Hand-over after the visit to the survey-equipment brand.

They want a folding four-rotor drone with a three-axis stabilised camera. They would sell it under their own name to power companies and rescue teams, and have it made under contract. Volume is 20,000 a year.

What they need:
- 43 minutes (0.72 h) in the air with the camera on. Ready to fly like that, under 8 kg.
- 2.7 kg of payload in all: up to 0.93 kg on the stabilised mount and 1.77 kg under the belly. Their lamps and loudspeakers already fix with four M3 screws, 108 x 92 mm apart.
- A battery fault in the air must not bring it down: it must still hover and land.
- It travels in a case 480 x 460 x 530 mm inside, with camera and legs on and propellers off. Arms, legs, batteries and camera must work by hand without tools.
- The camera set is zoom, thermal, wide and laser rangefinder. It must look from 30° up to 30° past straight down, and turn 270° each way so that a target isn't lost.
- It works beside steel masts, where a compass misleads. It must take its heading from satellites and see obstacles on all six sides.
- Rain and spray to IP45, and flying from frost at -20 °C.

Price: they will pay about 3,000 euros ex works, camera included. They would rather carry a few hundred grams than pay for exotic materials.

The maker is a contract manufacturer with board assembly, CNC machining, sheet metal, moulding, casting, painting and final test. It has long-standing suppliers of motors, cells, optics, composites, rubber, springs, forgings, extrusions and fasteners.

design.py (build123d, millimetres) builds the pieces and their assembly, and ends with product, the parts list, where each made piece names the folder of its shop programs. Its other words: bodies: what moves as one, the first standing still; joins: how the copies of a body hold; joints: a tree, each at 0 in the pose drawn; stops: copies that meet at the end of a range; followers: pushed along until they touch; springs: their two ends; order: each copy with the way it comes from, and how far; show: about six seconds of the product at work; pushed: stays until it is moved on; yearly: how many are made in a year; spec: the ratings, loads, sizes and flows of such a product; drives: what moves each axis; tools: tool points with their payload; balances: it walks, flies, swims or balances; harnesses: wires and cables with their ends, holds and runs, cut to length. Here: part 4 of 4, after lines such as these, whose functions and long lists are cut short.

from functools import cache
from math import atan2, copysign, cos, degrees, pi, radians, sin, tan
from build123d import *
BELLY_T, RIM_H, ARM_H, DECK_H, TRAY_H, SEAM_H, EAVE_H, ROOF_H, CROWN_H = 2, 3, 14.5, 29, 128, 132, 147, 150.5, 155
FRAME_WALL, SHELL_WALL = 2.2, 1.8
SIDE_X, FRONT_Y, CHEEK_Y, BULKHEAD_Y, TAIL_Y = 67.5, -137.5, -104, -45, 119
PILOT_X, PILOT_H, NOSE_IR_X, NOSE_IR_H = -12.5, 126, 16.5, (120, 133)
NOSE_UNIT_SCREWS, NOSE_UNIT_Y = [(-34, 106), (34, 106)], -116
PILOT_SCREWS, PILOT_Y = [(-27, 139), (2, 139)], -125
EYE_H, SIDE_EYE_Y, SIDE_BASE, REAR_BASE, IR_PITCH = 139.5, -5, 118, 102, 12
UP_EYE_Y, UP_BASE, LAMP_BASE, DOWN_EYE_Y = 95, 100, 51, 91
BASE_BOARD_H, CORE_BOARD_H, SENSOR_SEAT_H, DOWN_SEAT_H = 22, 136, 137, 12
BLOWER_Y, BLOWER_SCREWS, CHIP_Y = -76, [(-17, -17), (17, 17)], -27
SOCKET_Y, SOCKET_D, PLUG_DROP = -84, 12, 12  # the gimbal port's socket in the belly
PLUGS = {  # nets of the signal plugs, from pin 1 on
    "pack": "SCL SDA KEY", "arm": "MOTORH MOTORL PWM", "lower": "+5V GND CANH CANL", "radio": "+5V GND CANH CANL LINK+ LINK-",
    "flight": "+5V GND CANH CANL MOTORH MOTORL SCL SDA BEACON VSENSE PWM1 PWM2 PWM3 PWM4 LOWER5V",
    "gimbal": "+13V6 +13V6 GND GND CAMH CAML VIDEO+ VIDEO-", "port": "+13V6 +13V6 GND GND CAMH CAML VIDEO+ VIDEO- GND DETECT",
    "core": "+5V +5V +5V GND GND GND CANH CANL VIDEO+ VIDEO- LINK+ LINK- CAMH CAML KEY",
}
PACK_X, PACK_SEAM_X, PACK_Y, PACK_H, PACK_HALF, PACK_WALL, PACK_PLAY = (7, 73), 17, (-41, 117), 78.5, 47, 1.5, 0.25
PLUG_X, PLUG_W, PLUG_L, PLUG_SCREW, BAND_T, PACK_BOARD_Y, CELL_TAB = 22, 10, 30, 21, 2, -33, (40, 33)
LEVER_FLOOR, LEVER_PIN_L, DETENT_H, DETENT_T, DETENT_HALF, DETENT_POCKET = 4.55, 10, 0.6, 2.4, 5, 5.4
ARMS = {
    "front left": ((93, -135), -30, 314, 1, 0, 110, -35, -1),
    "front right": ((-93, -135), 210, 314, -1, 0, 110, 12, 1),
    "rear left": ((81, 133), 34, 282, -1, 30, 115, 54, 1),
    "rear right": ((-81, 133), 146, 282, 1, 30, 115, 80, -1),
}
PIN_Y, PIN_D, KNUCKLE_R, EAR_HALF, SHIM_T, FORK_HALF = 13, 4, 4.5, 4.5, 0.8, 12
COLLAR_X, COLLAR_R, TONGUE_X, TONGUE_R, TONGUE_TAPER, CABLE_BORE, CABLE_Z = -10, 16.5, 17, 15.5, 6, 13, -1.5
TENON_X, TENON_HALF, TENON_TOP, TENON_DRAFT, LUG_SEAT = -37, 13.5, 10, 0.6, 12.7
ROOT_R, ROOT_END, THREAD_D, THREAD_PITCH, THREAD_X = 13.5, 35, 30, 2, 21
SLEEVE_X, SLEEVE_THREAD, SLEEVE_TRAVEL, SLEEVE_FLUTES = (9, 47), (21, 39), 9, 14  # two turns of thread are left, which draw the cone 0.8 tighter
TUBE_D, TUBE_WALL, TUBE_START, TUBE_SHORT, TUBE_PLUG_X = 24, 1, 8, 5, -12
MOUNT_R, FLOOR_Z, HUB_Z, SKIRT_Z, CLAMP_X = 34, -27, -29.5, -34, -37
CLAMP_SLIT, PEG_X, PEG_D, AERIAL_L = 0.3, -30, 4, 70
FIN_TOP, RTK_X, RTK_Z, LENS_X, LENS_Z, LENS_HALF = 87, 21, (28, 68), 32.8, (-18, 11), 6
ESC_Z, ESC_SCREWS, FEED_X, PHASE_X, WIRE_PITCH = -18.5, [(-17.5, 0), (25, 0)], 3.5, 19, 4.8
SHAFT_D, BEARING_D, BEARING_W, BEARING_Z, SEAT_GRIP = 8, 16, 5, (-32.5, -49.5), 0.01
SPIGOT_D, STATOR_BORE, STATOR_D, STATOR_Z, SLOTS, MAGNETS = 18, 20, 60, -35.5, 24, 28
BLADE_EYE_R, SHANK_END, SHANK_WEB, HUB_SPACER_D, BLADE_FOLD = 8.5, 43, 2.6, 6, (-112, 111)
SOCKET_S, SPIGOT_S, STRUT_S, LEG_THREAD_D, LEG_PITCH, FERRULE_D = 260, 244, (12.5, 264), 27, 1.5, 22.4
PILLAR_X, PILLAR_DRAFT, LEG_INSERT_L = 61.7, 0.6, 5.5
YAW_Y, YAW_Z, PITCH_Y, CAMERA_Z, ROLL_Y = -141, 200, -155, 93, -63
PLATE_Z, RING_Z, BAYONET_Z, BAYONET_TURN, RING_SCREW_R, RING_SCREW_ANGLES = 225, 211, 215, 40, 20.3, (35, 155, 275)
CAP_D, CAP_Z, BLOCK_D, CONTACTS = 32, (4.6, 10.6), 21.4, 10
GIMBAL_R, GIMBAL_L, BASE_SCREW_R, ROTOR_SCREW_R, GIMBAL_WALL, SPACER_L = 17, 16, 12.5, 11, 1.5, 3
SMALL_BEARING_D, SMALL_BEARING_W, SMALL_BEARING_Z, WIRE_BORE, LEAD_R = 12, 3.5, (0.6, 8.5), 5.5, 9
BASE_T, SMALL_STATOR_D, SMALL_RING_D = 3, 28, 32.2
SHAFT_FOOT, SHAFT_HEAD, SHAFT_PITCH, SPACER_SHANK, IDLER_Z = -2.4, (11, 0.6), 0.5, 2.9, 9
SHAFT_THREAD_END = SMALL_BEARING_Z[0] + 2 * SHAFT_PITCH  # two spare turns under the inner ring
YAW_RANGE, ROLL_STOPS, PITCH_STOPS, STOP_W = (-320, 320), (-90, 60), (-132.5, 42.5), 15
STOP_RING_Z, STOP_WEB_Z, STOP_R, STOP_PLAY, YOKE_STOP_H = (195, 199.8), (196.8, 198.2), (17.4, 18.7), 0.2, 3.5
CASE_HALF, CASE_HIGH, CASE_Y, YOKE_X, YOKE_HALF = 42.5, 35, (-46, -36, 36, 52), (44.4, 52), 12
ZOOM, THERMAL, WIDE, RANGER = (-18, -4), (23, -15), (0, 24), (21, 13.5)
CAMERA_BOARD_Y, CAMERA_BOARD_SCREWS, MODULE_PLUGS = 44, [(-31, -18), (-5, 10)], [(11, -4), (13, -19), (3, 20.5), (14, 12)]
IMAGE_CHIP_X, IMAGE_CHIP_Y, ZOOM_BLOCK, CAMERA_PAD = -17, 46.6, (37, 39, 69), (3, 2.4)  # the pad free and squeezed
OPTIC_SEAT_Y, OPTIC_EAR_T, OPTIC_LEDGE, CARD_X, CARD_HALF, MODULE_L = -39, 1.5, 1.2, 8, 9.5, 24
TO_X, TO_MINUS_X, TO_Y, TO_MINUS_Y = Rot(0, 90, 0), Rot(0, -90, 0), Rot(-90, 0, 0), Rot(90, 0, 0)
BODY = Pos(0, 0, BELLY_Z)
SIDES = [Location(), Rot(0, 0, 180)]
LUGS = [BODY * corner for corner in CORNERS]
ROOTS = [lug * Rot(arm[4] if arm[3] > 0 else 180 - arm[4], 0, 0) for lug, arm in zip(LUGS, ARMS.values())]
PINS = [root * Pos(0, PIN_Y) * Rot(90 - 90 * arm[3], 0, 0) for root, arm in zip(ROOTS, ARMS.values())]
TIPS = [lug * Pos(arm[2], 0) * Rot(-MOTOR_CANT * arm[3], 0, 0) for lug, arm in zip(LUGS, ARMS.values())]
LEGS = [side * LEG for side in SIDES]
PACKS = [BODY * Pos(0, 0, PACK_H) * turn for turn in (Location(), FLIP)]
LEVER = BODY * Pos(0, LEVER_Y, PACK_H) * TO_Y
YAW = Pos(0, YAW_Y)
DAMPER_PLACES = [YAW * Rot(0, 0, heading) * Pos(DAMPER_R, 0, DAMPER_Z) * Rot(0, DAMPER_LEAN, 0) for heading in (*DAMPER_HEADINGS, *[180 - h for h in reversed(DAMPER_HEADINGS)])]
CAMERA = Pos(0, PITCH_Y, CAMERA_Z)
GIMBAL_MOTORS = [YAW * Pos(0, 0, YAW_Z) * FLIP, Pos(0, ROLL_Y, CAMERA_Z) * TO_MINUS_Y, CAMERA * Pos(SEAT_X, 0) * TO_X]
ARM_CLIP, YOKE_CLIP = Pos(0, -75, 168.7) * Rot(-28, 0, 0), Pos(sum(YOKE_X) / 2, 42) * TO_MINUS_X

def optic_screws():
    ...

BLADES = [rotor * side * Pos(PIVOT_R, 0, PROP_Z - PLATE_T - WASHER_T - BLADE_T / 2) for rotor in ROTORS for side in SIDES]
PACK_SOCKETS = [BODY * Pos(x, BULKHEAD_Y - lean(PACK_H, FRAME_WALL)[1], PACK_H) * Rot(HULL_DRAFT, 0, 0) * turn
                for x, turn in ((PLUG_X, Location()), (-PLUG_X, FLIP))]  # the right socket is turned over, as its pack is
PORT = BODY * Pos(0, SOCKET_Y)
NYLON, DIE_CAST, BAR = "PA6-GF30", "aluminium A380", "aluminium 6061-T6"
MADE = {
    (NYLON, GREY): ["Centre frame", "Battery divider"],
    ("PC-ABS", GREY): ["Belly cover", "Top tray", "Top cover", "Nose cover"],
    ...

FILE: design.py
STANDARD = {
    "TAPPING 2.2x6.5": ["Base screw", "Tray screw", "Deck screw", "Cover screw", "Nose screw", "Nose unit screw"], "TAPPING 1.7x6": ["Catch screw"],
    "TAPPING 2.2x9.5": ["Flight screw"], "TAPPING 2.9x9.5": ["Divider screw", "Hanger screw", "Tie screw"],
    "ISO7380 M3x6": ["Bracket screw"], "ISO7380 M3x8": ["Belly screw", "Lug screw", "Motor screw"], "ISO7380 M3x10": ["Leg screw"],
    "ISO7380 M3x18": ["Blade bolt", "Hub screw"], "ISO4762 M2.5x8": ["Clamp screw"], "ISO10511 M3": ["Blade nut"],
    "ISO7045 M2x4": ["Flange screw"], "ISO7045 M2x5": ["Controller screw", "Camera board screw", "Module screw"],
    "ISO7045 M2x6": ["Pack socket screw", "Ring screw"], "ISO7045 M2x8": ["Stay screw", "Sink screw", "Driver screw", "Rotor screw", "Case screw", "Yoke screw", "Yaw arm screw"],
    "INSERT M3x4": ["Insert", "Rack insert"], "INSERT M3x5.7": ["Lever insert", "Payload insert"], "DIN6799 6": ["Shaft clip"], "BEARING 688": ["Motor bearing outer", "Motor bearing inner"],
}


def unit(name, material, finish, grams, **more):
    return {"bought": name, "material": material, "finish": finish, "grams": grams, **more}


def thread(male, d, pitch, start, end):
    return {"male": male, "d": d, "pitch": pitch, "from": list(start), "to": list(end)}


CARBON, LENS, STEEL = ("carbon fibre epoxy", "#2b2d31 plastic"), ("glass", "#0b0d14 paint"), ("stainless steel 304", "stainless steel")
MODULE, SPRING, FOAM = ("PC", "black plastic"), ("stainless spring steel 301", "stainless steel"), ("EPDM foam", "black rubber")
UNITS = {
    **{f"{name} seal": unit("self-adhesive EPDM foam tape 1.5 x 1.5, cut to length", *FOAM, 0.2) for name in ("Belly", "Tower", "Top", "Chin", "Brow", "Sink")},
    "Plug seal": unit("silicone seal of the blade battery plug, 10 x 30 x 2", "silicone", "black rubber", 0.5),
    "Intake mesh": unit("self-adhesive water-repellent mesh 25 x 16", "PET", "#0c0c0d plastic", 0.2),
    "Outlet mesh": unit("self-adhesive water-repellent mesh 41 x 12", "PET", "#0c0c0d plastic", 0.2),
    "Stereo window": unit("coated cover lens 12", *LENS, 0.5),
    "Infrared window": unit("infrared filter glass 9.5 x 1.8", "glass", "#2a0d10 paint", 0.3),
    "Floodlight lens": unit("LED collimator lens 19", "PC", "#dfe6ee plastic", 0.6),
    "Beacon lens": unit("light pipe 5 x 14 with dome lens 12", "PC", "#f0eedc plastic", 0.6),
    "Pilot window": unit("coated cover lens 25", *LENS, 2.5),
    "Side sensor unit": unit("stereo and infrared depth module, 118 base, 5 V 1 W", *MODULE, 24),
    "Upper sensor unit": unit("twin stereo and infrared depth module with floodlights, 100 base, 5 V 4 W", *MODULE, 42),
    "Lower sensor unit": unit("stereo and infrared depth module with floodlights, 100 base, 5 V 3 W", *MODULE, 28),
    "Nose sensor unit": unit("stereo and infrared depth module, 100 base, 5 V 1 W", *MODULE, 22),
    "Pilot camera": unit("camera module 960p, 145 degrees, 5 V 1 W", *MODULE, 16),
    "Vision processor": unit("vision processor BGA-256 17 x 17, 5 W", *MODULE, 2),
    "Thermal pad": unit("self-adhesive thermal pad 17 x 17 x 1.25", "silicone", "grey rubber", 0.9),
    "Camera thermal pad": unit("self-adhesive thermal pad 11 x 11 x 3", "silicone", "grey rubber", 0.9),
    "Radio thermal pad": unit("self-adhesive thermal pad 11 x 11 x 1.25", "silicone", "grey rubber", 0.4),
    "Bridge thermal pad": unit("self-adhesive insulating thermal pad 8.6 x 14 x 1.25", "silicone", "grey rubber", 0.4),
    "Sink spacer": unit("spacer sleeve 2.2 x 4 x 3", BAR, "aluminium", 0.1),
    "Driver spacer": unit("press-in board spacer 2.2 x 4 x 3, shank 2.9", "brass C360", "nickel", 0.25),
    "Gel bush": unit("silicone gel damping bush, hole 4.5, panel 1.6, bore 3", "silicone", "#4f86c6 rubber", 0.1),
    "Bush sleeve": unit("flanged sleeve 2.3 x 3 x 4.4, flange 6", "brass C360", "nickel", 0.2),
    "Leg insert": unit("flanged heat-set insert M3 x 5.5, flange 6.4", "brass C360", "brass", 0.4, threads=[thread(False, 3, 0.5, (0, 0, -0.8), (0, 0, LEG_INSERT_L))]),
    "Catch washer": unit("wide washer 1.9 x 11 x 0.8, A2", "stainless steel 304", "blackened steel", 0.6),
    "Rotor shim": unit("shim ring 8.1 x 9.4 x 1", *STEEL, 0.15),
    "Case plug": unit("silicone blanking plug for a hole of 4.2", "silicone", "black rubber", 0.03),
    "Bayonet cushion": unit("self-adhesive EPDM foam ring 24 x 34 x 3.5", *FOAM, 0.3),
    "Blower": unit("blower fan 40 x 40 x 10, 5 V 1 W", *MODULE, 14),
    "Tube plug": unit("silicone cable bush 22.6 x 6, bore 4.6", "silicone", "black rubber", 2.5),
    "Lug grommet": unit("split rubber cable bush, hole 13, bore 4.6", "rubber EPDM", "black rubber", 0.6),
    "Port socket": unit("sealed panel socket, 10 contacts of 2 A, IP67, with JST GH 10 behind", *MODULE, 3),
    "Port plug": unit("overmoulded angled push-on plug, 10 contacts of 2 A, IP67", "TPU", "black rubber", 4),
    "Lever screw": unit(f"shoulder screw 4 x {LEVER_PIN_L}, M3, A2", *STEEL, 1.9, threads=[thread(True, 3, 0.5, (0, 0, -LEVER_PIN_L), (0, 0, -LEVER_PIN_L - 4))]),
    "Hinge pin": unit("shoulder screw 4 x 20, M3, A2", *STEEL, 2.8, threads=[thread(True, 3, 0.5, (0, 0, -20), (0, 0, -24))]),
    "Pack socket": unit("panel-sealed keyed blade battery socket, 2 power and 3 signal contacts that float 0.5, 60 V 60 A", *MODULE, 14, threads=[thread(False, 2, 0.4, (0, 0, z), (0, -5, z)) for z in (-PLUG_SCREW, PLUG_SCREW)]),
    "Pack plug": unit("keyed blade battery plug, 2 power and 3 signal contacts, 60 V 60 A", *MODULE, 10),
    "Cell stack": unit("lithium polymer cells 12S, 52.8 V full, 5935 mAh, 274 Wh, with 40 W heater foil, its 70 C thermal fuse, and thermistor", "aluminium foil", "aluminium", 1195),
    "Hinge shim": unit("ptfe washer M4, 4.3 x 9 x 0.8", "PTFE", "black plastic", 0.1),
    "Front arm tube": unit("roll-wrapped carbon tube 24 x 22 x 301, with one hole 4", *CARBON, 34),
    "Rear arm tube": unit("roll-wrapped carbon tube 24 x 22 x 269, with one hole 4", *CARBON, 30),
    "Strut": unit("roll-wrapped carbon tube 20 x 17 x 251.5", *CARBON, 34),
    "Skid": unit("roll-wrapped carbon tube 20 x 17 x 320", *CARBON, 43),
    "Link antenna": unit("dipole antenna 2.4 and 5.8 GHz, U.FL", *MODULE, 4),
    "RTK antenna": unit("helical GNSS antenna with 2.4 and 5.8 GHz element, two U.FL", *MODULE, 24),
    "Stator": unit("frameless outrunner motor 6009, 24N28P, 130 KV, 48 V 700 W", "electrical steel M270-35A", "copper", 135),
    "Magnet ring": unit("frameless outrunner motor 6009, 24N28P, 130 KV, 48 V 700 W", "steel", "blackened steel", 34),
    "Lead liner": unit("silicone cable bush 3 x 3, bore 2.4", "silicone", "black rubber", 0.02),
    "Lever spring": unit("multi-turn wave spring 4.4 x 7, free height 5.5, working height 3, 20 N", *SPRING, 0.2),
    "Wave washer": unit("wave spring washer 8.2 x 10.6, free height 1.6, working height 1, 15 N", *SPRING, 0.1),
    "Hub bush": unit("spacer sleeve 3.2 x 6 x 9", *STEEL, 1.4),
    "Blade bush": unit("spacer sleeve 3.2 x 8 x 9", *STEEL, 3),
    "Blade washer": unit("ptfe friction washer 8.1 x 15 x 0.4", "PTFE", "black plastic", 0.1),
    "Blade wave washer": unit("wave spring washer 8.4 x 13, free height 1.3, working height 0.7, 40 N", *SPRING, 0.2),
    "Contact block": unit("potted spring-pin contact block with lead, 10 pins, 20 V 4 A", *MODULE, 9),
    "Contact disc": unit("gold contact disc 32, 10 concentric tracks, the outer two bridged, 20 V 4 A", *MODULE, 3),  # the bridge joins the port's DETECT to GND
    "Release pin": unit("miniature index plunger 4, pin 2, press-in", "stainless steel 304", "blackened steel", 1.2),
    "Gimbal stator": unit("frameless gimbal motor 2807, 12N14P, 13.6 V 14 W", "electrical steel M270-35A", "copper", 24),
    "Gimbal magnet ring": unit("frameless gimbal motor 2807, 12N14P, 13.6 V 14 W", "steel", "blackened steel", 10),
    "Gimbal bearing outer": unit("ball bearing MR128 8 x 12 x 3.5", "bearing steel 100Cr6", "steel", 0.7),
    "Gimbal bearing inner": unit("ball bearing MR128 8 x 12 x 3.5", "bearing steel 100Cr6", "steel", 0.5),
    "Idler bearing outer": unit("flanged ball bearing MF128 8 x 12 x 3.5, sealed", "bearing steel 100Cr6", "steel", 0.9),
    "Idler bearing inner": unit("flanged ball bearing MF128 8 x 12 x 3.5, sealed", "bearing steel 100Cr6", "steel", 0.5),
    "Encoder ring": unit("bonded NdFeB ring magnet 14, magnetised across, on a steel ring nut M8 x 0.5", "steel", "nickel", 1.5,
                         threads=[thread(False, SHAFT_D, SHAFT_PITCH, (0, 0, SHAFT_FOOT), (0, 0, SMALL_BEARING_Z[0]))]),
    "Zoom camera": unit("zoom camera block 20 MP 23x, 5 V 3 W", *MODULE, 165, threads=[thread(False, 2, 0.4, (x, CAMERA_BOARD_Y, z), (x, CAMERA_BOARD_Y - 5, z)) for x, z in CAMERA_BOARD_SCREWS]),
    "Thermal camera": unit("thermal camera core 640 x 512, 5 V 1 W", *MODULE, 42),
    "Wide camera": unit("camera module 12 MP, 5 V 0.5 W", *MODULE, 5),
    "Rangefinder": unit("laser rangefinder module 1200 m, 5 V 1 W", *MODULE, 30),
    "Zoom window": unit("coated cover lens 42", "glass", "#101a3a paint", 7),
    "Thermal window": unit("germanium lens 23", "glass", "#16180f paint", 4),
    "Wide window": unit("coated cover glass 8", *LENS, 0.2),
    "Rangefinder window": unit("coated cover glass 26 x 20", "glass", "#5b8fd8 paint", 1.5),
}
PIECES = {name: {"folder": name.lower().replace(" ", "_"), "material": material, "finish": finish} for (material, finish), names in MADE.items() for name in names}
PIECES |= {name: {"bought": size} | ({"finish": "blackened steel", "material": "stainless steel 304"} if "screw" in name or "bolt" in name else {}) for size, names in STANDARD.items() for name in names}
PIECES |= UNITS
PIECES["Arm root"]["threads"] = [thread(True, THREAD_D, THREAD_PITCH, (THREAD_X, 0, 0), (ROOT_END, 0, 0))]
PIECES["Gimbal shaft"]["threads"] = [thread(True, SHAFT_D, SHAFT_PITCH, (0, 0, SHAFT_FOOT), (0, 0, SHAFT_THREAD_END))]
PIECES["Lock sleeve"]["threads"] = [thread(False, THREAD_D, THREAD_PITCH, *[(x, 0, 0) for x in SLEEVE_THREAD])]
PIECES["Leg socket"]["threads"] = [thread(True, LEG_THREAD_D, LEG_PITCH, (0, 0, SPIGOT_S), (0, 0, SOCKET_S - 3))]
PIECES["Leg collar"]["threads"] = [thread(False, LEG_THREAD_D, LEG_PITCH, (0, 0, SPIGOT_S - 0.4), (0, 0, SOCKET_S - 0.5))]


# ---------------------------------------------------------------- bodies, joints and order of assembly

UP, DOWN, LEFT, RIGHT, FORE, AFT = (0, 0, 1), (0, 0, -1), (1, 0, 0), (-1, 0, 0), (0, -1, 0), (0, 1, 0)
OUT, IN = LEFT, RIGHT
# The frame also takes the legs and the gimbal's head, which come off by hand, and the mount that sways on its dampers
# Machine screws have a locking patch, boards a waterproof coat, and lugs, tip covers and camera seams a bead of sealant
bodies, joins, joints, drives = {"frame": ["Centre frame-1"]}, [], [], []


def at(place, x=0, y=0, z=0):
    return [round(v, 3) for v in (place * Pos(x, y, z)).position]


def way(place, direction):
    return [round(v, 6) for v in (place * Pos(*direction)).position - place.position]


def nth(name, k=0, count=1):
    """The copies of a piece in set k, where each set has count of them."""
    return [f"{name}-{k * count + n + 1}" for n in range(count)]


def put(copies, side=None, travel=20, place=Location()):
    step = {"put": [copies] if isinstance(copies, str) else copies}
    return step | {"from": way(place, side), "travel": travel} if side else step


def group(name, steps, side, travel, place=Location()):
    """A sub-assembly that is built aside, and the step that fits it."""
    return [{"group": name, "steps": steps}, put("@" + name, side, travel, place)]


def join(kind, base, *copies):
    joins.extend([copy, base, kind] for copy in copies)


def hinge(name, on, place, **more):
    joints.append({"name": name, "type": "hinge", "on": on, "moves": name, "at": at(place), "axis": way(place, UP), **more})


def stowed(name):
    """Before an arm folds, its sleeve is run back and its blades are laid together."""
    heading, prop = ARMS[name][1], ARMS[name][6]
    return {f"{name} sleeve": 360 * SLEEVE_TRAVEL / THREAD_PITCH, f"{name} rotor": heading + 90 - prop, f"{name} blade 1": -80, f"{name} blade 2": 80}


def arm_steps(k, name):
    """Lists the bodies and joints of one arm, and gives the steps that build and fit it."""
    fold = ARMS[name][5]
    n, tip, root, front = k + 1, TIPS[k], ROOTS[k], k < 2
    tube_, cover = (f"{'Front' if front else 'Rear'} {piece}-{k % 2 + 1}" for piece in ("arm tube", "tip cover"))
    aerial = [f"Link antenna-{n}"] if front else [f"{piece}-{k - 1}" for piece in ("Antenna seat", "RTK antenna", "RTK cap")]
    outer, inner = nth("Motor bearing outer", k, 2), nth("Motor bearing inner", k, 2)
    bodies[f"{name} arm"] = [tube_, cover, *aerial, *outer, *nth("Clamp screw", k, 4), *nth("Motor screw", k, 4), *nth("Controller screw", k, 2),
                             *[f"{piece}-{n}" for piece in ("Arm root", "Tube plug", "Motor mount", "Arm lens", "Speed controller", "Stator hub", "Stator", "Lead grommet", "Bridge thermal pad")]]
    bodies[f"{name} sleeve"] = [f"Lock sleeve-{n}"]
    bodies[f"{name} rotor"] = [*inner, *[f"{piece}-{n}" for piece in ("Motor shaft", "Wave washer", "Shaft clip", "Motor bell", "Magnet ring")], *nth("Hub bush", k, 2),
                               *nth("Blade washer", k, 4), *[copy for piece in ("Hub plate", "Blade bush", "Blade wave washer", "Blade bolt", "Blade nut", "Hub screw") for copy in nth(piece, k, 2)]]
    join("glue", f"Arm root-{n}", tube_)  # its other end is pegged, and clamped between the motor mount and the cover
    join("press", f"{name.capitalize()} lug-1", f"Lug grommet-{n}")
    join("press", tube_, f"Tube plug-{n}")
    join("press", f"Motor mount-{n}", f"Lead grommet-{n}")
    join("glue", f"Motor mount-{n}", f"Bridge thermal pad-{n}")
    join("glue", cover, f"Arm lens-{n}", aerial[0])
    join("glue", aerial[0], *aerial[1:])
    join("press", f"Stator hub-{n}", *outer)
    join("glue", f"Stator hub-{n}", f"Stator-{n}")
    join("press", f"Motor shaft-{n}", f"Motor bell-{n}", *inner)  # the inner rings are a push fit, so that the wave washer loads them
    join("glue", f"Motor bell-{n}", f"Magnet ring-{n}")
    behind = name.replace("front", "rear")
    first = stowed(name) | (stowed(behind) | {f"{behind} arm": ARMS[behind][5]} if front else {})
    hinge(f"{name} arm", "frame", root * Pos(0, PIN_Y), range=[0, fold], after=first, holds_by=[f"Lock sleeve-{n}", f"{name.capitalize()} lug-1"])
    joints.append({"name": f"{name} sleeve", "type": "screw", "on": f"{name} arm", "moves": f"{name} sleeve", "at": at(root), "axis": way(root, OUT),
                   "pitch": THREAD_PITCH, "range": [0, first[f"{name} sleeve"]]})  # run further, it leaves the thread and stays on the tube
    hinge(f"{name} rotor", f"{name} arm", tip * Pos(0, 0, STATOR_Z))
    drives.append({"joint": f"{name} rotor", "by": [f"Stator-{n}", f"Magnet ring-{n}"], "rated": 0.6, "peak": 1.2, "speed": 30000})  # 9 kg hover on 0.55 N m
    bell = [put(f"Motor bell-{n}"), put(f"Motor shaft-{n}", UP, 40, tip), put(f"Magnet ring-{n}", UP, 30, tip)]
    motor = [put(f"Stator hub-{n}"), put([outer[1], inner[1]], DOWN, 15, tip), put(f"Stator-{n}", DOWN, 20, tip), *group(f"{name} bell", bell, DOWN, 35, tip),
             put([outer[0], inner[0]], UP, 15, tip), put(f"Wave washer-{n}", UP, 10, tip), put(f"Shaft clip-{n}", IN, 20, tip)]
    pod = [put(f"Motor mount-{n}"), put(f"Lead grommet-{n}", UP, 30, tip), *group(f"{name} motor", motor, DOWN, 20, tip), put(nth("Motor screw", k, 4), UP, 40, tip),
           put(f"Bridge thermal pad-{n}", UP, 30, tip), put(f"Speed controller-{n}", UP, 30, tip), put(nth("Controller screw", k, 2), UP, 30, tip)]
    top = [put(cover), put(f"Arm lens-{n}", OUT, 10, tip), put(aerial[0], DOWN if front else UP, 120 if front else 45, tip)]
    arm = [put(f"Arm root-{n}"), put(tube_, OUT, 40, root), put(f"Lock sleeve-{n}", OUT, 320, root), put(f"Tube plug-{n}", OUT, 20, root),
           *group(f"{name} pod", pod, DOWN, 30, tip), *group(f"{name} tip", top, UP, 50, tip), put(nth("Clamp screw", k, 4), UP, 25, tip),
           *[put(copy, UP, 45, tip) for copy in aerial[1:]]]
    return [put(f"{name.capitalize()} lug-1", OUT, 40, root), put(nth("Lug screw", k, 3), UP, 12), put(f"Lug grommet-{n}", OUT, 30, root), *group(f"{name} arm", arm, OUT, 30, root),
            put(nth("Hinge shim", k, 2), AFT, 12, root), put(f"Hinge pin-{n}", UP, 26, PINS[k])]


def propeller_steps(k, name):
    blades = nth("Anticlockwise blade", k - 1, 2) if ARMS[name][7] > 0 else nth("Clockwise blade", k // 3, 2)
    (lower, upper), washers, bushes, tip = nth("Hub plate", k, 2), nth("Blade washer", k, 4), nth("Hub bush", k, 2) + nth("Blade bush", k, 2), TIPS[k]
    for b, copy in enumerate(blades):
        bodies[f"{name} blade {b + 1}"] = [copy]
        hinge(f"{name} blade {b + 1}", f"{name} rotor", BLADES[2 * k + b], range=sorted(ARMS[name][7] * end for end in BLADE_FOLD), holds_by=[washers[2 * b], copy])
    steps = [put(lower), put(bushes, UP, 10, tip), put(nth("Blade wave washer", k, 2), UP, 10, tip), put(washers[::2], UP, 10, tip), put(blades, UP, 20, tip),
             put(washers[1::2], UP, 10, tip), put(upper, UP, 10, tip), put(nth("Blade bolt", k, 2), DOWN, 20, tip), put(nth("Blade nut", k, 2), UP, 10, tip)]
    return [*group(f"{name} propeller", steps, DOWN, 20, tip), put(nth("Hub screw", k, 2), DOWN, 25, tip)]


def leg_steps(k):
    n, leg, caps = k + 1, LEGS[k], nth("Skid cap", k, 2)
    join("glue", f"Leg tee-{n}", f"Strut-{n}", f"Skid-{n}")
    join("glue", f"Strut-{n}", f"Leg ferrule-{n}")
    join("press", f"Skid-{n}", *caps)
    steps = [put(f"Leg tee-{n}"), put(f"Skid-{n}", AFT, 200, leg), put(caps[0], FORE, 30, leg), put(caps[1], AFT, 30, leg), put(f"Strut-{n}", UP, 40, leg),
             put(f"Leg collar-{n}", UP, 40, leg), put(f"Leg ferrule-{n}", UP, 30, leg)]
    return [put(f"Leg socket-{n}", OUT, 30, SIDES[k]), put(nth("Leg screw", k, 4), OUT, 15, SIDES[k]), *group(f"leg {n}", steps, DOWN, 30, leg)]


def pack_steps(k):
    n, pack = k + 1, PACKS[k]
    names = "Pack base", "Pack shell", "Cell stack", "Pack board", "Pack plug", "Plug seal", "Gauge pad"
    base, shell, cells, pcb, plug, band, keypad = bodies[f"pack {n}"] = [f"{piece}-{n}" for piece in names]
    join("weld", base, shell)
    join("glue", base, cells, plug)
    join("glue", shell, plug)
    join("press", plug, band)
    join("snap", shell, keypad)
    join("solder", pcb, cells, plug)
    joints.append({"name": f"pack {n}", "type": "slide", "on": "frame", "moves": f"pack {n}", "at": at(pack, PACK_SEAM_X), "axis": list(AFT), "range": [0, 170],
                   "after": {"lever": 90}, "comes_out": True})
    core = [put(pcb), put(plug, FORE, 10), put(cells, AFT, 10)]
    return group(f"pack {n}", [put(base), *group(f"cells {n}", core, OUT, 20, pack), put(shell, OUT, 70, pack), put(keypad, OUT, 15, pack), put(band, FORE, 15)], AFT, 180)


def gimbal_motor_steps(k, fixed, moving):
    """Lists one gimbal axis, and gives the steps that build its motor and screw it, with its driver, to its wall."""
    n, motor, outer, inner = k + 1, GIMBAL_MOTORS[k], nth("Gimbal bearing outer", k, 2), nth("Gimbal bearing inner", k, 2)
    base, core, driver = (f"Gimbal {piece}-{n}" for piece in ("motor base", "stator", "driver"))
    shaft, cup, magnets = (f"Gimbal {piece}-{n}" for piece in ("shaft", "rotor", "magnet ring"))
    bodies[fixed] += [base, core, driver, f"Lead liner-{n}", *outer, *[copy for piece in ("Driver spacer", "Driver screw", "Flange screw") for copy in nth(piece, k, 2)]]
    bodies[moving] += [shaft, cup, magnets, f"Encoder ring-{n}", f"Rotor shim-{n}", *inner]
    join("press", base, *outer, f"Lead liner-{n}")
    join("glue", base, core)
    join("press", shaft, cup, *inner)  # the inner rings are a push fit between the shim and the encoder ring's nut
    join("glue", cup, magnets)
    join("glue", shaft, f"Encoder ring-{n}")
    join("press", driver, *nth("Driver spacer", k, 2))
    drives.append({"joint": ("yaw", "roll", "pitch")[k], "by": [core, magnets], "rated": 0.08, "peak": 0.15, "speed": 90})
    rotor = [put(cup), put(shaft, UP, 20, motor), put([magnets, f"Rotor shim-{n}"], DOWN, 20, motor)]
    steps = [put(base), put(f"Lead liner-{n}", DOWN, 10, motor), put([outer[1], inner[1]], UP, 10, motor), put(core, UP, 15, motor),
             *group(f"gimbal rotor {n}", rotor, UP, 20, motor), put([outer[0], inner[0]], DOWN, 10, motor), put(f"Encoder ring-{n}", DOWN, 10, motor)]
    spaced, board_step = group(f"driver {n}", [put(driver), put(nth("Driver spacer", k, 2), UP, 10, motor)], DOWN, 25, motor)
    if k == 2:
        board_step = {"put": board_step["put"], "path": [[-15, 0, 0], [0, 60, 0]]}
    return [*group(f"gimbal motor {n}", steps, UP, 10, motor), put(nth("Flange screw", k, 2), DOWN, 105 if k == 2 else 30, motor),
            spaced, board_step, put(nth("Driver screw", k, 2), DOWN, 105 if k == 2 else 30, motor)]


def gimbal_steps():
    optics = ["Zoom camera-1", "Thermal camera-1", "Wide camera-1", "Rangefinder-1"]
    glass = [f"{piece} window-1" for piece in ("Zoom", "Thermal", "Wide", "Rangefinder")]
    screws = nth("Module screw", 0, len(optic_screws()))
    bodies["yaw"] = ["Left yaw arm-1", "Right yaw arm-1", "Roll cap-1", *nth("Yaw arm screw", 0, 2), *nth("Rotor screw", 0, 4)]
    bodies["roll"] = [*nth("Yoke half", 0, 2), *nth("Yoke screw", 0, 2), *nth("Hub cap", 0, 2), "Pitch pivot-1", "Idler bearing inner-1", *nth("Rotor screw", 0, 16)[4:]]
    bodies["pitch"] = ["Camera case-1", "Camera bezel-1", "Camera back-1", "Camera board-1", "Camera thermal pad-1", "Idler bearing outer-1", *optics, *glass,
                       *nth("Case screw", 0, 8), *nth("Camera board screw", 0, 2), *screws, *nth("Case plug", 0, 4), "Card door-1"]
    bodies["stop ring"] = ["Stop ring-1"]
    # Yaw's range ends 10 degrees short of its stops; at power-up it runs gently to one, to learn which turn it is in.
    hinge("yaw", "frame", YAW * Pos(0, 0, YAW_Z - 6), range=list(YAW_RANGE))
    hinge("stop ring", "frame", YAW * Pos(0, 0, STOP_WEB_Z[1] - 0.5), range=[STOP_W - 180, 180 - STOP_W])
    hinge("roll", "yaw", GIMBAL_MOTORS[1] * Pos(0, 0, 6), range=list(ROLL_STOPS))
    hinge("pitch", "roll", CAMERA * TO_MINUS_X, range=list(PITCH_STOPS))
    join("glue", "Camera bezel-1", *glass)
    join("press", "Camera case-1", *nth("Case plug", 0, 4))
    join("snap", "Camera back-1", "Card door-1")
    join("glue", "Yoke half-1", *nth("Hub cap", 0, 2))
    join("glue", "Camera back-1", "Camera thermal pad-1")
    join("press", "Camera case-1", "Idler bearing outer-1")
    join("press", "Pitch pivot-1", "Idler bearing inner-1")  # a push fit that floats along the axis
    join("glue", "Roll cap-1", "Left yaw arm-1", "Right yaw arm-1")
    join("glue", "Gimbal head-1", "Contact disc-1")
    front = [put("Camera bezel-1"), put(glass, FORE, 10), put(optics, AFT, 20), put(screws, AFT, 20)]
    camera = [put("Camera case-1"), *gimbal_motor_steps(2, "pitch", "roll"), put(nth("Case plug", 0, 4), RIGHT, 15),
              put(["Idler bearing outer-1", "Idler bearing inner-1"], RIGHT, 10), put("Pitch pivot-1", RIGHT, 10),
              put("Yoke half-1", UP, 60), put("Yoke half-2", DOWN, 60), put("Yoke screw-1", UP, 20), put("Yoke screw-2", DOWN, 20),
              put(nth("Rotor screw", 2, 4), LEFT, 12), put(nth("Rotor screw", 3, 4), RIGHT, 12),
              put("Hub cap-1", LEFT, 10), put("Hub cap-2", RIGHT, 10)]
    head = [put("Gimbal head-1"), *gimbal_motor_steps(0, "frame", "yaw"), put("Stop ring-1", DOWN, 25)]
    steps = [*head, put("Left yaw arm-1", LEFT, 30), put("Right yaw arm-1", RIGHT, 30), put(nth("Yaw arm screw", 0, 2), LEFT, 20),
             put(nth("Rotor screw", 0, 4), DOWN, 12), *gimbal_motor_steps(1, "yaw", "roll"),
             *group("camera", camera, FORE, 15), put(nth("Rotor screw", 1, 4), FORE, 120),  # driven through the empty case
             *group("optics", front, FORE, 95), put(nth("Case screw", 0, 4), FORE, 15),
             {"put": ["Camera board-1"], "path": [[0, 8, 0], [0, 0, -75]]}, put(nth("Camera board screw", 0, 2), AFT, 10),
             {"group": "back", "steps": [put("Camera back-1"), put("Camera thermal pad-1", FORE, 20), put("Card door-1", AFT, 10)]},
             {"put": ["@back"], "path": [[0, 11.6, 0], [0, 0, -75]]}, put(nth("Case screw", 1, 4), AFT, 25), put("Roll cap-1", AFT, 10), put("Contact disc-1", UP, 10)]
    return [{"group": "payload", "steps": steps}, put("@payload", DOWN, 30) | {"turn": {"at": at(YAW, z=YAW_Z), "axis": list(UP), "angle": -BAYONET_TURN}}]


def aslant(piece, side, travel):
    """One step for each damper, along its axis."""
    return [put(copy, side, travel, place) for copy, place in zip(nth(piece, 0, 4), DAMPER_PLACES)]


def mount_steps():
    join("glue", "Damped plate-1", "Contact block-1", "Bayonet cushion-1")
    join("press", "Port socket-1", "Port plug-1")
    for ball, pin in zip(nth("Damper", 0, 4), nth("Damper pin", 0, 4)):
        join("press", ball, pin)
    join("press", "Coupling ring-1", "Release pin-1")
    join("snap", "Damped plate-1", *nth("Damper", 0, 4))
    join("snap", "Front bracket-1", "Damper-1", "Damper-4")
    join("snap", "Rear bracket-1", "Damper-2", "Damper-3")
    plate = [put("Damped plate-1"), put("Contact block-1", UP, 15), put("Bayonet cushion-1", DOWN, 10), put("Coupling ring-1", DOWN, 40), put(nth("Ring screw", 0, 3), UP, 10)]
    return [put("Front bracket-1", FORE, 20), put(nth("Bracket screw", 0, 2), FORE, 10), put("Rear bracket-1", DOWN, 30), put(nth("Hanger screw", 0, 2), DOWN, 15),
            put(nth("Stay screw", 0, 2), DOWN, 10), *aslant("Damper", DOWN, 10), *group("damped mount", plate, DOWN, 30),
            *aslant("Damper pin", UP, 30), *aslant("Catch washer", DOWN, 10), *aslant("Catch screw", DOWN, 10), put("Port plug-1", DOWN, 10)]


def body_steps():
    stereo, infrared, flood = nth("Stereo window", 0, 12), nth("Infrared window", 0, 12), nth("Floodlight lens", 0, 4)
    top, belly, left, right, tail, nose = (stereo[k:k + 2] + infrared[k:k + 2] + flood[k:k + 2] for k in range(0, 12, 2))
    top += ["Beacon lens-1", *nth("Intake mesh", 0, 2), *nth("Outlet mesh", 0, 2)]
    belly += ["Beacon lens-2"]
    join("glue", "Top cover-1", *top, *left, *right, *tail, "Air duct-1", "Exhaust duct-1")
    join("glue", "Belly cover-1", *belly, "Belly seal-1", "Radio sink-1", "Port socket-1")
    join("glue", "Radio sink-1", "Radio thermal pad-1")
    join("glue", "Flight board-1", "Flight weight-1")
    join("snap", "Flight board-1", *nth("Gel bush", 0, 4))
    join("glue", "Nose cover-1", *nose, "Pilot window-1", "Chin seal-1", "Brow seal-1")
    join("glue", "Centre frame-1", "Tower seal-1")
    join("glue", "Top tray-1", "Top seal-1")
    join("snap", "Top cover-1", "Power button-1", *nth("Port flap", 0, 2))
    join("press", "Centre frame-1", *nth("Insert", 0, 2), *nth("Leg insert", 0, 8))  # all inserts are knurled and set with heat
    join("press", "Top cover-1", *nth("Rack insert", 0, 4))
    join("press", "Belly cover-1", *nth("Payload insert", 0, 4))
    join("press", "Battery divider-1", "Lever insert-1")
    join("solder", "Core board-1", "Vision processor-1")
    join("glue", "Heat sink-1", "Thermal pad-1", "Sink seal-1")
    bodies["lever"], bodies["detent"] = ["Battery lever-1"], ["Lever detent-1"]
    hinge("lever", "frame", LEVER, holds_by=["Lever detent-1", "Battery lever-1"])
    joints.append({"name": "detent", "type": "slide", "on": "frame", "moves": "detent", "at": at(LEVER), "axis": list(AFT), "range": [-DETENT_H - 0.1, 0]})
    flight = [put("Flight board-1"), put("Flight weight-1", UP, 10), put(nth("Gel bush", 0, 4), DOWN, 10), put(nth("Bush sleeve", 0, 4), DOWN, 10)]
    core = [put("Core board-1"), put(["Vision processor-1", *nth("Sink spacer", 0, 2)], UP, 10), put("Thermal pad-1", UP, 10), put("Heat sink-1", UP, 20), put(nth("Sink screw", 0, 2), DOWN, 10),
            put("Sink seal-1", UP, 20)]
    face = [put("Nose cover-1"), put([*nose, "Pilot window-1"], FORE, 10), put(["Pilot camera-1", "Nose sensor unit-1"], AFT, 40), put(nth("Nose unit screw", 0, 4), AFT, 30),
            put(["Chin seal-1", "Brow seal-1"], AFT, 45)]
    lid = [put("Top cover-1"), put([*top, "Power button-1", *nth("Port flap", 0, 2), *nth("Rack insert", 0, 4)], UP, 20), put(left, LEFT, 10), put(right, RIGHT, 10), put(tail, AFT, 10),
           put("Air duct-1", DOWN, 25), put("Exhaust duct-1", DOWN, 25)]
    floor = [put("Belly cover-1"), put([*belly, *nth("Payload insert", 0, 4)], DOWN, 20), put(["Belly seal-1", "Radio sink-1", "Port socket-1"], UP, 20),
             put("Radio thermal pad-1", UP, 10)]
    return [put("Centre frame-1"), put(nth("Leg insert", 0, 4), RIGHT, 15), put(nth("Leg insert", 1, 4), LEFT, 15), put(nth("Insert", 0, 2), FORE, 10),
            {"put": nth("Pack socket", 0, 2), "path": [[0, -15, 0], [0, 0, 90]]}, put(nth("Pack socket screw", 0, 4), AFT, 15, PACK_SOCKETS[0]),
            put("Battery divider-1", UP, 110), put(nth("Divider screw", 0, 3), DOWN, 40), put("Lever insert-1", AFT, 10),
            *[step for k, name in enumerate(ARMS) for step in arm_steps(k, name)],
            put(["Power board-1", "Radio board-1", "Lower sensor unit-1"], DOWN, 45), *group("flight", flight, DOWN, 45),
            put([*nth("Base screw", 0, 8), *nth("Flight screw", 0, 4)], DOWN, 30),
            put("Tower seal-1", UP, 10), put("Top tray-1", UP, 20), put(["Top seal-1", *nth("Tray screw", 0, 4), *nth("Divider screw", 1, 3)], UP, 30), *group("core", core, UP, 25),
            put([*nth("Side sensor unit", 0, 2), "Upper sensor unit-1", "Blower-1"], UP, 25), put(nth("Deck screw", 0, 12), UP, 25),
            *group("nose", face, FORE, 45), put(nth("Nose screw", 0, 4), FORE, 40), *group("lid", lid, UP, 30), put(nth("Cover screw", 0, 8), UP, 15),
            *group("belly", floor, DOWN, 25), put([*nth("Belly screw", 0, 8), *nth("Tie screw", 0, 8)], DOWN, 15)]


order = [*body_steps(), *leg_steps(0), *leg_steps(1), *mount_steps(), *gimbal_steps(), put("Release pin-1", RIGHT, 12),
         *[step for k, name in enumerate(ARMS) for step in propeller_steps(k, name)], *pack_steps(0), *pack_steps(1),
         put("Lever spring-1", AFT, 20), put("Lever detent-1", AFT, 20), put("Battery lever-1", AFT, 20), put("Lever screw-1", AFT, 25)]

# ---------------------------------------------------------------- wiring
#
# Rails    VBAT   44 to 52.8 V, 16 A in hover, 22 A at 9 kg, 53 A for seconds: the two packs, each behind its 40 A time-lag fuse, high-side switches and ideal diode, and held to 30 A when alone; a 16 A fuse for each arm
#          +13V6  converter on the power board: gimbal port, 0.9 A, and 1.8 A at the drivers' limit; 2 A fuse, and a switch that closes only when the head is turned home
#          +5V    converter on the power board: radio board 0.7 A, lower sensor unit 0.6 A, core board 2.8 A, with a resettable fuse for each lead that leaves it
#          +5VF   a 100 V converter for the flight board alone, 0.2 A; the other two converters stand behind a surge stopper
# Buses    three CAN buses that no fault can join: motors, aircraft, payload; each speed controller also has a pulse line from the flight board
# Drives   each rotor: the speed controller in its tip, by the arm's harness (VBAT, CAN, pulse) and three motor leads; no brake or encoder
#          yaw, roll, pitch: a driver behind each motor, whose Hall sensors read the encoder ring; one chain of twisted leads through the shafts
# Sensors  nose, side and upper units, pilot camera, blower and second compass: core board; lower unit: flight board; antennas: radio board; gimbal's gyro: camera board
# Stop     no wired stop button: the motors are stopped by radio, or when bus and pulses fall silent; the power key goes to both packs, which switch their outputs

harnesses = []
COLOURS = {"+5V": "red", "LOWER5V": "red", "+13V6": "red", "GND": "black", "SCL": "blue", "KEY": "orange"}
COLOURS |= {bus + wire: colour for bus in ("CAN", "MOTOR", "CAM") for wire, colour in (("H", "yellow"), ("L", "green"))}


def plug(pcb, number, **more):
    return {"board": pcb, "ref": f"J{number}", **more}


def terminal(copy, by, place, point, out, row, **more):
    return {"on": copy, "by": by, "at": at(place, *point), "out": way(place, out), "row": way(place, row), **more}


def clip(copy, place, along):
    return {"by": copy, "at": at(place), "along": way(place, along)}


def dab(copy, place, point, along):
    return {"by": "glue", "on": copy, "at": at(place, *point), "along": way(place, along)}


def via(place, *points):
    return [at(place, *point) for point in points]


def wires(nets, start, end, amps=0.2, supply="AWG28 PTFE", signal="AWG30 PTFE", colour=None, source=None):
    """Pin to like pin; amps is what each supply wire carries, and source gives the nets that have another name at the start."""
    found = []
    for n, net in enumerate(nets.split(), 1):
        heavy, name = net in ("+5V", "LOWER5V", "+13V6", "GND", "FAN-"), f"{source[net]}>{net}" if net in (source or {}) else net
        size = f"{supply if heavy else signal} {colour or COLOURS.get(net, 'grey' if net[-1] == '-' else 'white')}"
        found.append([name, f"{start}.{n}", f"{end}.{n}", size, amps if heavy else 0.02])
    return found


def lead(name, after, start, end, course, conductors, holds=None, cover="twisted"):
    """A harness without branches, from end a to end b."""
    run = {"via": ["a", *course, "b"]} | ({"cover": cover} if cover else {})
    harnesses.append({"name": name, "after": after, "ends": {"a": start, "b": end}, "holds": holds or {}, "runs": [run], "wires": conductors})


def phases(size, amps):
    return [[net, f"a.{n}", f"b.{n}", f"{size} {colour}", amps] for n, (net, colour) in enumerate(zip("UVW", ("yellow", "blue", "black")), 1)]


def arm_harness(k, name):
    """Supply, bus and antenna leads run through the tube, in which their slack lies until the arm is folded."""
    n, tip, rear, side, esc = k + 1, TIPS[k], k > 1, (-1) ** k, f"Speed controller-{k + 1}"
    lengths, inside = iter(FREE[name.split()[0] + " arm"]), {"after": "Base screw-1"}
    aerial = (f"RTK antenna-{k - 1}", RTK_Z[0] + SHELL_WALL) if rear else (f"Link antenna-{n}", FIN_TOP - SHELL_WALL - AERIAL_L)
    ends = {"feed": plug("Power board-1", 5 + k, **inside), "bus": plug("Power board-1", 9 + k, keyed="by the lead's length and a label", **inside), "esc": plug(esc, 1, out=way(tip, UP)), "can": plug(esc, 3, fitted_in_place=True)}
    holds = {"lug": clip(f"Lug grommet-{n}", LUGS[k] * Pos(COLLAR_X + 1.7, 0, CABLE_Z), OUT) | inside, "tube": clip(f"Tube plug-{n}", tip * Pos(TUBE_PLUG_X - 3, 0), OUT)}
    feed, bus = ([(41, 92, 16), (40, 50, 17)], [(38, 95, 13), (33, 30, 11), (28.5, 8, 6.5)]) if rear else ([(32, -95, 17)], [(30, -102, 12), (14, -68, 7)])
    mouth = at(LUGS[k], TENON_X + 2)
    runs = [{"via": ["lug", next(lengths), mouth, *via(BODY, *[(side * x, y, h) for x, y, h in course]), end], "cover": "twisted"} for end, course in (("feed", feed), ("bus", bus))]
    if rear:
        holds["deck"], runs[1]["via"][4:4] = dab("Centre frame-1", BODY, (side * 35, 58, DECK_H - FRAME_WALL - 1.1), FORE) | inside, ["deck", next(lengths)]
    snake = [(x, PIN_Y / 2.2 * (-1) ** j, 0) for j, x in enumerate(range(25, ARMS[name][2] - 50, 45))]
    runs += [{"via": ["lug", next(lengths), *via(ROOTS[k], *snake), "tube"], "cover": "braid"},
             ["tube", next(lengths), at(tip, 0, 0, -4), "esc"], ["tube", next(lengths), at(tip, -1, -6, -1), "can"]]
    cables = []
    for j in range(1 + rear):
        ends[f"radio{j}"] = plug("Radio board-1", n + 2 * j, exit=list(AFT if rear else FORE), keyed="by the lead's length and a coloured sleeve", **inside)
        ends[f"aerial{j}"] = terminal(aerial[0], "U.FL", tip, (RTK_X, -5 * j, aerial[1]), DOWN, AFT, exit=way(tip, IN), keyed="by a coloured sleeve")
        points = [(36 - 3 * j, 99, 19 - 3 * j), (31 - 3 * j, 70, 14 - 2 * j)] if rear else [(48, -100, 11), (41, -60, 8), (33, -2, 9), (26, 10, 15)]
        course = [next(lengths), mouth, *via(BODY, *[(side * x, y, h) for x, y, h in points])]
        if not rear:
            holds["board"], course[4:4] = dab("Power board-1", BODY, (side * 41, -22, 9), AFT) | inside, ["board", next(lengths)]
        runs += [["lug", *course, f"radio{j}"], ["tube", next(lengths), *via(tip, (12, 4 - 8 * j, -3), (26, 3 - 6 * j, 1), (18, -5 * j, 7), (10, -5 * j, aerial[1] - 5)), f"aerial{j}"]]
        cables.append({"kind": "coax 1.13", "d": 1.13, "from": f"radio{j}", "to": f"aerial{j}"})
    supply = [[net, f"feed.{pin}", f"esc.{pin}", f"AWG16 PTFE {colour}", 8] for pin, net, colour in ((1, "GND", "black"), (2, f"ARM{n}>VBAT", "red"))]
    harnesses.append({"name": f"{name.capitalize()} arm", "after": f"@{name} pod", "ends": ends, "holds": holds, "runs": runs, "cables": cables,
                      "wires": supply + wires(PLUGS["arm"], "bus", "can", source={"PWM": f"PWM{n}"})})
    winding = terminal(f"Stator-{n}", "lead", tip, (PHASE_X, 0, STATOR_Z - 0.5), UP, AFT, pitch=WIRE_PITCH)
    lead(f"{name.capitalize()} motor", esc, plug(esc, 2, out=way(tip, DOWN)), winding, FREE["motor"], phases("AWG18 silicone", 8), cover=None)


def pack_harness(k):
    socket, side, (heavy, light) = PACK_SOCKETS[k], (-1) ** k, FREE["pack"]
    blades = terminal(f"Pack socket-{k + 1}", "lead", socket, (2.5, -13, 0), FORE, UP, pitch=7.2)
    supply = [[net, f"a.{pin}", f"b.{pin}", f"AWG12 silicone {colour}", 30] for pin, net, colour in ((1, "GND", "black"), (2, f"PACK{k + 1}", "red"))]
    lead(f"Pack {k + 1} supply", "Base screw-1", blades, plug("Power board-1", 1 + k, keyed="labelled; the two inputs are alike"), [heavy, *via(BODY, (side * 31, -84, 74), (side * 41, -66, 60))], supply, cover=None)
    pins = terminal(f"Pack socket-{k + 1}", "lead", socket, (-6, -13, 0), FORE, UP, pitch=2)
    lead(f"Pack {k + 1} bus", "Base screw-1", pins, plug("Power board-1", 3 + k, keyed="the two are one bus"), [light, at(BODY, side * 17, -69, 60)], wires(PLUGS["pack"], "a", "b"))


def body_harnesses():
    power, core, flight, alike = "Power board-1", "Core board-1", "Flight board-1", "pin to like pin, so it works either way round"
    lead("Flight link", "Base screw-1", plug(power, 15, keyed=alike), plug(flight, 1), [*FREE["flight"], *via(BODY, (12, 12, 8), (14, 36, 11), (11, 52, 9))], wires(PLUGS["flight"], "a", "b", 0.8, source={"+5V": "FLIGHT5V"}))
    lead("Radio link", "Base screw-1", plug(power, 16, keyed=alike), plug("Radio board-1", 7), [*FREE["radio"], at(BODY, -9.5, 12.7, 6)], wires(PLUGS["radio"], "a", "b", 0.7, source={"+5V": "RADIO5V"}))
    lower = terminal("Lower sensor unit-1", "JST GH 4", BODY, (0, DOWN_EYE_Y - 6, 8.5), FORE, LEFT)
    lead("Lower sensors", "Base screw-1", plug(flight, 2, keyed=alike), lower, [*FREE["lower"], at(BODY, -6, 67, 6)], wires(PLUGS["lower"], "a", "b", 0.6, source={"+5V": "LOWER5V"}))
    tower = [FREE["core"][0], "wall", FREE["core"][1], *via(BODY, (4, -56, 102), (20, -74, 116), (36, -74, 127), (41, -60, 136), (42, -44, 140))]
    hold = {"wall": dab("Centre frame-1", BODY, (0, BULKHEAD_Y - 4.5, PACK_H), UP)}
    lead("Core link", "Base screw-1", plug(power, 13), plug(core, 1, after="Deck screw-1"), tower, wires(PLUGS["core"], "a", "b", 0.93), hold)
    units = [("Nose", "Nose sensor unit-1", (NOSE_IR_X, NOSE_UNIT_Y + 1.5, 134.5), AFT, LEFT, (24, -90, 139), 0.2),
             ("Pilot", "Pilot camera-1", (PILOT_X - 5, PILOT_Y + 11, 133.5), AFT, LEFT, (-24, -90, 137), 0.2),
             ("Left", "Side sensor unit-1", (50, SIDE_EYE_Y + 48, EYE_H), RIGHT, AFT, (39.5, 34, 140), 0.2),
             ("Right", "Side sensor unit-2", (-50, SIDE_EYE_Y - 48, EYE_H), LEFT, AFT, (-41, -42, 138), 0.2),
             ("Upper", "Upper sensor unit-1", (9, UP_EYE_Y - 6, 139), FORE, LEFT, (0, 79.5, 140), 0.7)]
    for k, (name, copy, point, out, row, middle, amps) in enumerate(units):
        port = terminal(copy, "JST SH 4", BODY, point, out, row, keyed="labelled")
        lead(f"{name} vision", "Nose screw-1", plug(core, 2 + k, keyed="labelled"), port, [FREE["vision"][k], at(BODY, *middle)],
             wires("+5V {0}- {0}+ GND".format(name.upper()), "a", "b", amps, source={"+5V": f"{name.upper()}5V"}))
    fan = terminal("Blower-1", "lead", BODY, (-19.5, BLOWER_Y, SENSOR_SEAT_H + 7), RIGHT, AFT, pitch=1)
    lead("Blower", "Deck screw-1", plug(core, 7), fan, [*FREE["blower"], *via(BODY, (-36, -48, 143), (-33, -68, 144))], wires("+5V FAN-", "a", "b", source={"+5V": "FAN5V"}))


def gimbal_harnesses():
    yaw, roll, pitch = GIMBAL_MOTORS
    drivers, bus = nth("Gimbal driver", 0, 3), wires(PLUGS["gimbal"], "a", "b", 0.9, "AWG28 PTFE flex", "AWG32 PTFE flex")
    threaded, shaft = {"fitted_in_place": True, "keyed": "in and out are one bus"}, [(0, 0, -11), (0, 0, -2), (0, 0, GIMBAL_L - 1)]
    socket = terminal("Port socket-1", "JST GH 10", PORT, (0, 0, BELLY_T + 4.5), UP, LEFT)
    lead("Gimbal port", "Base screw-1", plug("Power board-1", 14, keyed="pin to like pin, so it works either way round"), socket, [*FREE["port"], *via(BODY, (0, -66, 7), (0, -73, 22), (0, -81, 40), (0, -88, 26))],
         wires(PLUGS["port"], "a", "b", 0.9, source={"+13V6": "PORT13V6"}))
    moulded = terminal("Port socket-1", "push-pull 10", PORT, (0, -10, -PLUG_DROP), FORE, LEFT, drawn="Port plug-1")
    potted = terminal("Contact block-1", "lead", YAW, (0, CAP_D / 2, PLATE_Z + sum(CAP_Z) / 2), AFT, LEFT, pitch=0.8)
    lead("Gimbal lead", "Port plug-1", moulded, potted, [*FREE["mount"], at(PORT, 7, -25, -18)], wires(PLUGS["port"], "a", "b", 0.9, colour="black"))
    disc = terminal("Contact disc-1", "lead", yaw, (-4, -8, YAW_Z - PLATE_Z + 4.1), UP, AFT, pitch=0.8)
    lead("Gimbal head", "Contact disc-1", disc, plug(drivers[0], 1), [*FREE["head"], *via(yaw, (-10, 2, -16), (0, 11, -18), (10, 4, -17))], bus)
    hold = {"arm": clip("Left yaw arm-1", ARM_CLIP * Pos(8.9, 0), AFT)}
    course = [FREE["yaw"][0], *via(yaw, (-3.5, 3.5, -17.5), *shaft, (0, 8, GIMBAL_L + 2.8), (0, 24, GIMBAL_L + 2.5)), [3, -106, 180], "arm",
              FREE["yaw"][1], [7, -55, 150], [7, -56.5, 128], [7, -51, 112], at(roll, 7, 0, -17)]
    lead("Yaw loop", "Left yaw arm-1", plug(drivers[0], 2, **threaded), plug(drivers[1], 1, after="Driver screw-3", **threaded), course, bus, hold)
    hold = {"yoke": clip("Yoke half-1", CAMERA * YOKE_CLIP * Pos(YOKE_HALF - 3.1, 0), FORE)}
    course = [FREE["roll"][0], *via(roll, (-3.5, 3.5, -17.2), *shaft, (8, 0, GIMBAL_L + 2.8), (23, 0, GIMBAL_L + 1.5)), *via(CAMERA, (32, 72, 3), (39.3, 66.9, 3), (47, 60, 6)), "yoke",
              FREE["roll"][1], *via(pitch, (0, 21, GIMBAL_L + 3), (0, 8, GIMBAL_L + 2.8), *shaft[::-1], (3.5, -3.5, -18))]
    lead("Roll and pitch loop", "Yoke half-1", plug(drivers[1], 2, after="@camera", **threaded), plug(drivers[2], 1, after="Driver screw-5", **threaded), course, bus, hold)
    course = [*FREE["camera"], *via(CAMERA, (13, 12, 7), (18, 25, 5), (33, 33, 1))]
    lead("Camera link", "Driver screw-5", plug(drivers[2], 2), plug("Camera board-1", 1, after="Case screw-1"), course, bus)
    for k, (axis, motor) in enumerate(zip(("Yaw", "Roll", "Pitch"), GIMBAL_MOTORS)):
        winding = terminal(f"Gimbal stator-{k + 1}", "lead", motor, (0, -LEAD_R, BASE_T + 0.5), DOWN, RIGHT, pitch=0.75)
        over = via(motor, (0, -LEAD_R - 2.2, -10), (0, -LEAD_R, -7), (0, -LEAD_R, -2))
        lead(f"{axis} motor", f"@driver {k + 1}", plug(drivers[k], 3, out=way(motor, DOWN)), winding, [*FREE["gimbal motor"], *over], phases("AWG30 PTFE", 0.8), cover=None)
    face = CASE_Y[0] + 2
    modules = [("Zoom", "Zoom camera-1", (ZOOM[0] + ZOOM_BLOCK[0] / 2, 16, ZOOM[1]), LEFT, 0.6), ("Thermal", "Thermal camera-1", (THERMAL[0] - 6, face + MODULE_L, THERMAL[1] - 6), AFT, 0.2),
               ("Wide", "Wide camera-1", (WIDE[0], face + 12, WIDE[1]), AFT, 0.1), ("Range", "Rangefinder-1", (RANGER[0] - 7, face + MODULE_L, RANGER[1] + 6), AFT, 0.2)]
    for k, (name, copy, point, out, amps) in enumerate(modules):
        lead(f"{name} module", "Module screw-1", plug("Camera board-1", 2 + k, keyed="labelled"), terminal(copy, "JST SH 4", CAMERA, point, out, UP, keyed="labelled"),
             [FREE["module"][k], at(CAMERA, MODULE_PLUGS[k][0], 4 if k else 27, MODULE_PLUGS[k][1])], wires("+5V {0}- {0}+ GND".format(name.upper()), "a", "b", amps))


FREE = {  # free lengths of the runs
    "front arm": [93, 118, 334, 32, 38, 127, 47, 82], "rear arm": [128, 95, 75, 299, 32, 38, 103, 84, 108, 84], "motor": [17], "pack": [120, 60],
    "flight": [70], "radio": [28], "lower": [32], "core": [51, 130], "vision": [65, 65, 26, 31, 26], "blower": [50],
    "port": [85], "mount": [40], "head": [58], "yaw": [115, 105], "roll": [125, 99], "camera": [64], "gimbal motor": [20], "module": [33, 65, 77, 65],
}
for number, corner in enumerate(ARMS):
    arm_harness(number, corner)
for number in range(len(PACKS)):
    pack_harness(number)
body_harnesses()
gimbal_harnesses()

def spin(turns):
    return {f"{name} rotor": 360 * turns * arm[7] for name, arm in ARMS.items()}


product = {
    "name": "Folding industrial quadcopter with gimbal camera",
    "yearly": 20000,
    "pieces": PIECES,
    "bodies": bodies,
    "joins": joins,
    "joints": joints,
    "drives": drives,
    "springs": [{"copy": "Lever spring-1", "from": ["frame", at(LEVER, z=-DETENT_POCKET)], "to": ["detent", at(LEVER, z=-DETENT_T)]}],
    "followers": [{"joint": "detent", "between": ["Lever detent-1", "Battery lever-1"], "toward": 1},
                  {"joint": "stop ring", "between": ["Stop ring-1", "Left yaw arm-1", "Right yaw arm-1"], "pushed": True}],
    "stops": [*[{"joint": "roll", "at": end, "between": [half, "Left yaw arm-1"]} for end, half in zip(ROLL_STOPS, ("Yoke half-2", "Yoke half-1"))],
              *[{"joint": "pitch", "at": end, "between": ["Camera case-1", "Yoke half-1"]} for end in PITCH_STOPS]],
    "tools": [{"on": "Coupling ring-1", "at": at(YAW, z=RING_Z), "payload_kg": 0.93}, {"on": "Belly cover-1", "at": at(BODY), "payload_kg": 1.77}],  # 2.7 kg in all
    "balances": True,
    "harnesses": harnesses,
    "order": order,
    "show": [
        {"move": spin(2), "seconds": 1.2},
        {"move": spin(6) | {"yaw": 70, "pitch": -40}, "seconds": 1.2, "steady": True},
        {"move": spin(10) | {"yaw": -70, "pitch": -90}, "seconds": 1.6, "steady": True},
        {"move": spin(14) | {"yaw": 0, "pitch": 20, "roll": 25}, "seconds": 1.3, "steady": True},
        {"move": spin(16) | {"pitch": 0, "roll": 0}, "seconds": 1.2},
    ],
    "spec": {
        "grams": 7130, "volts": 52.8, "ip": 45, "run_hours": 0.72,
        "hot": dict.fromkeys(nth("Cell stack", 0, 2), 20),  # in frost the foils warm the cells
        "loads": [{"on": f"Motor mount-{k + 1}", "newtons": 40, "way": list(UP), "at": at(tip, z=HUB_Z)} for k, tip in enumerate(TIPS)],  # full thrust
    },
}
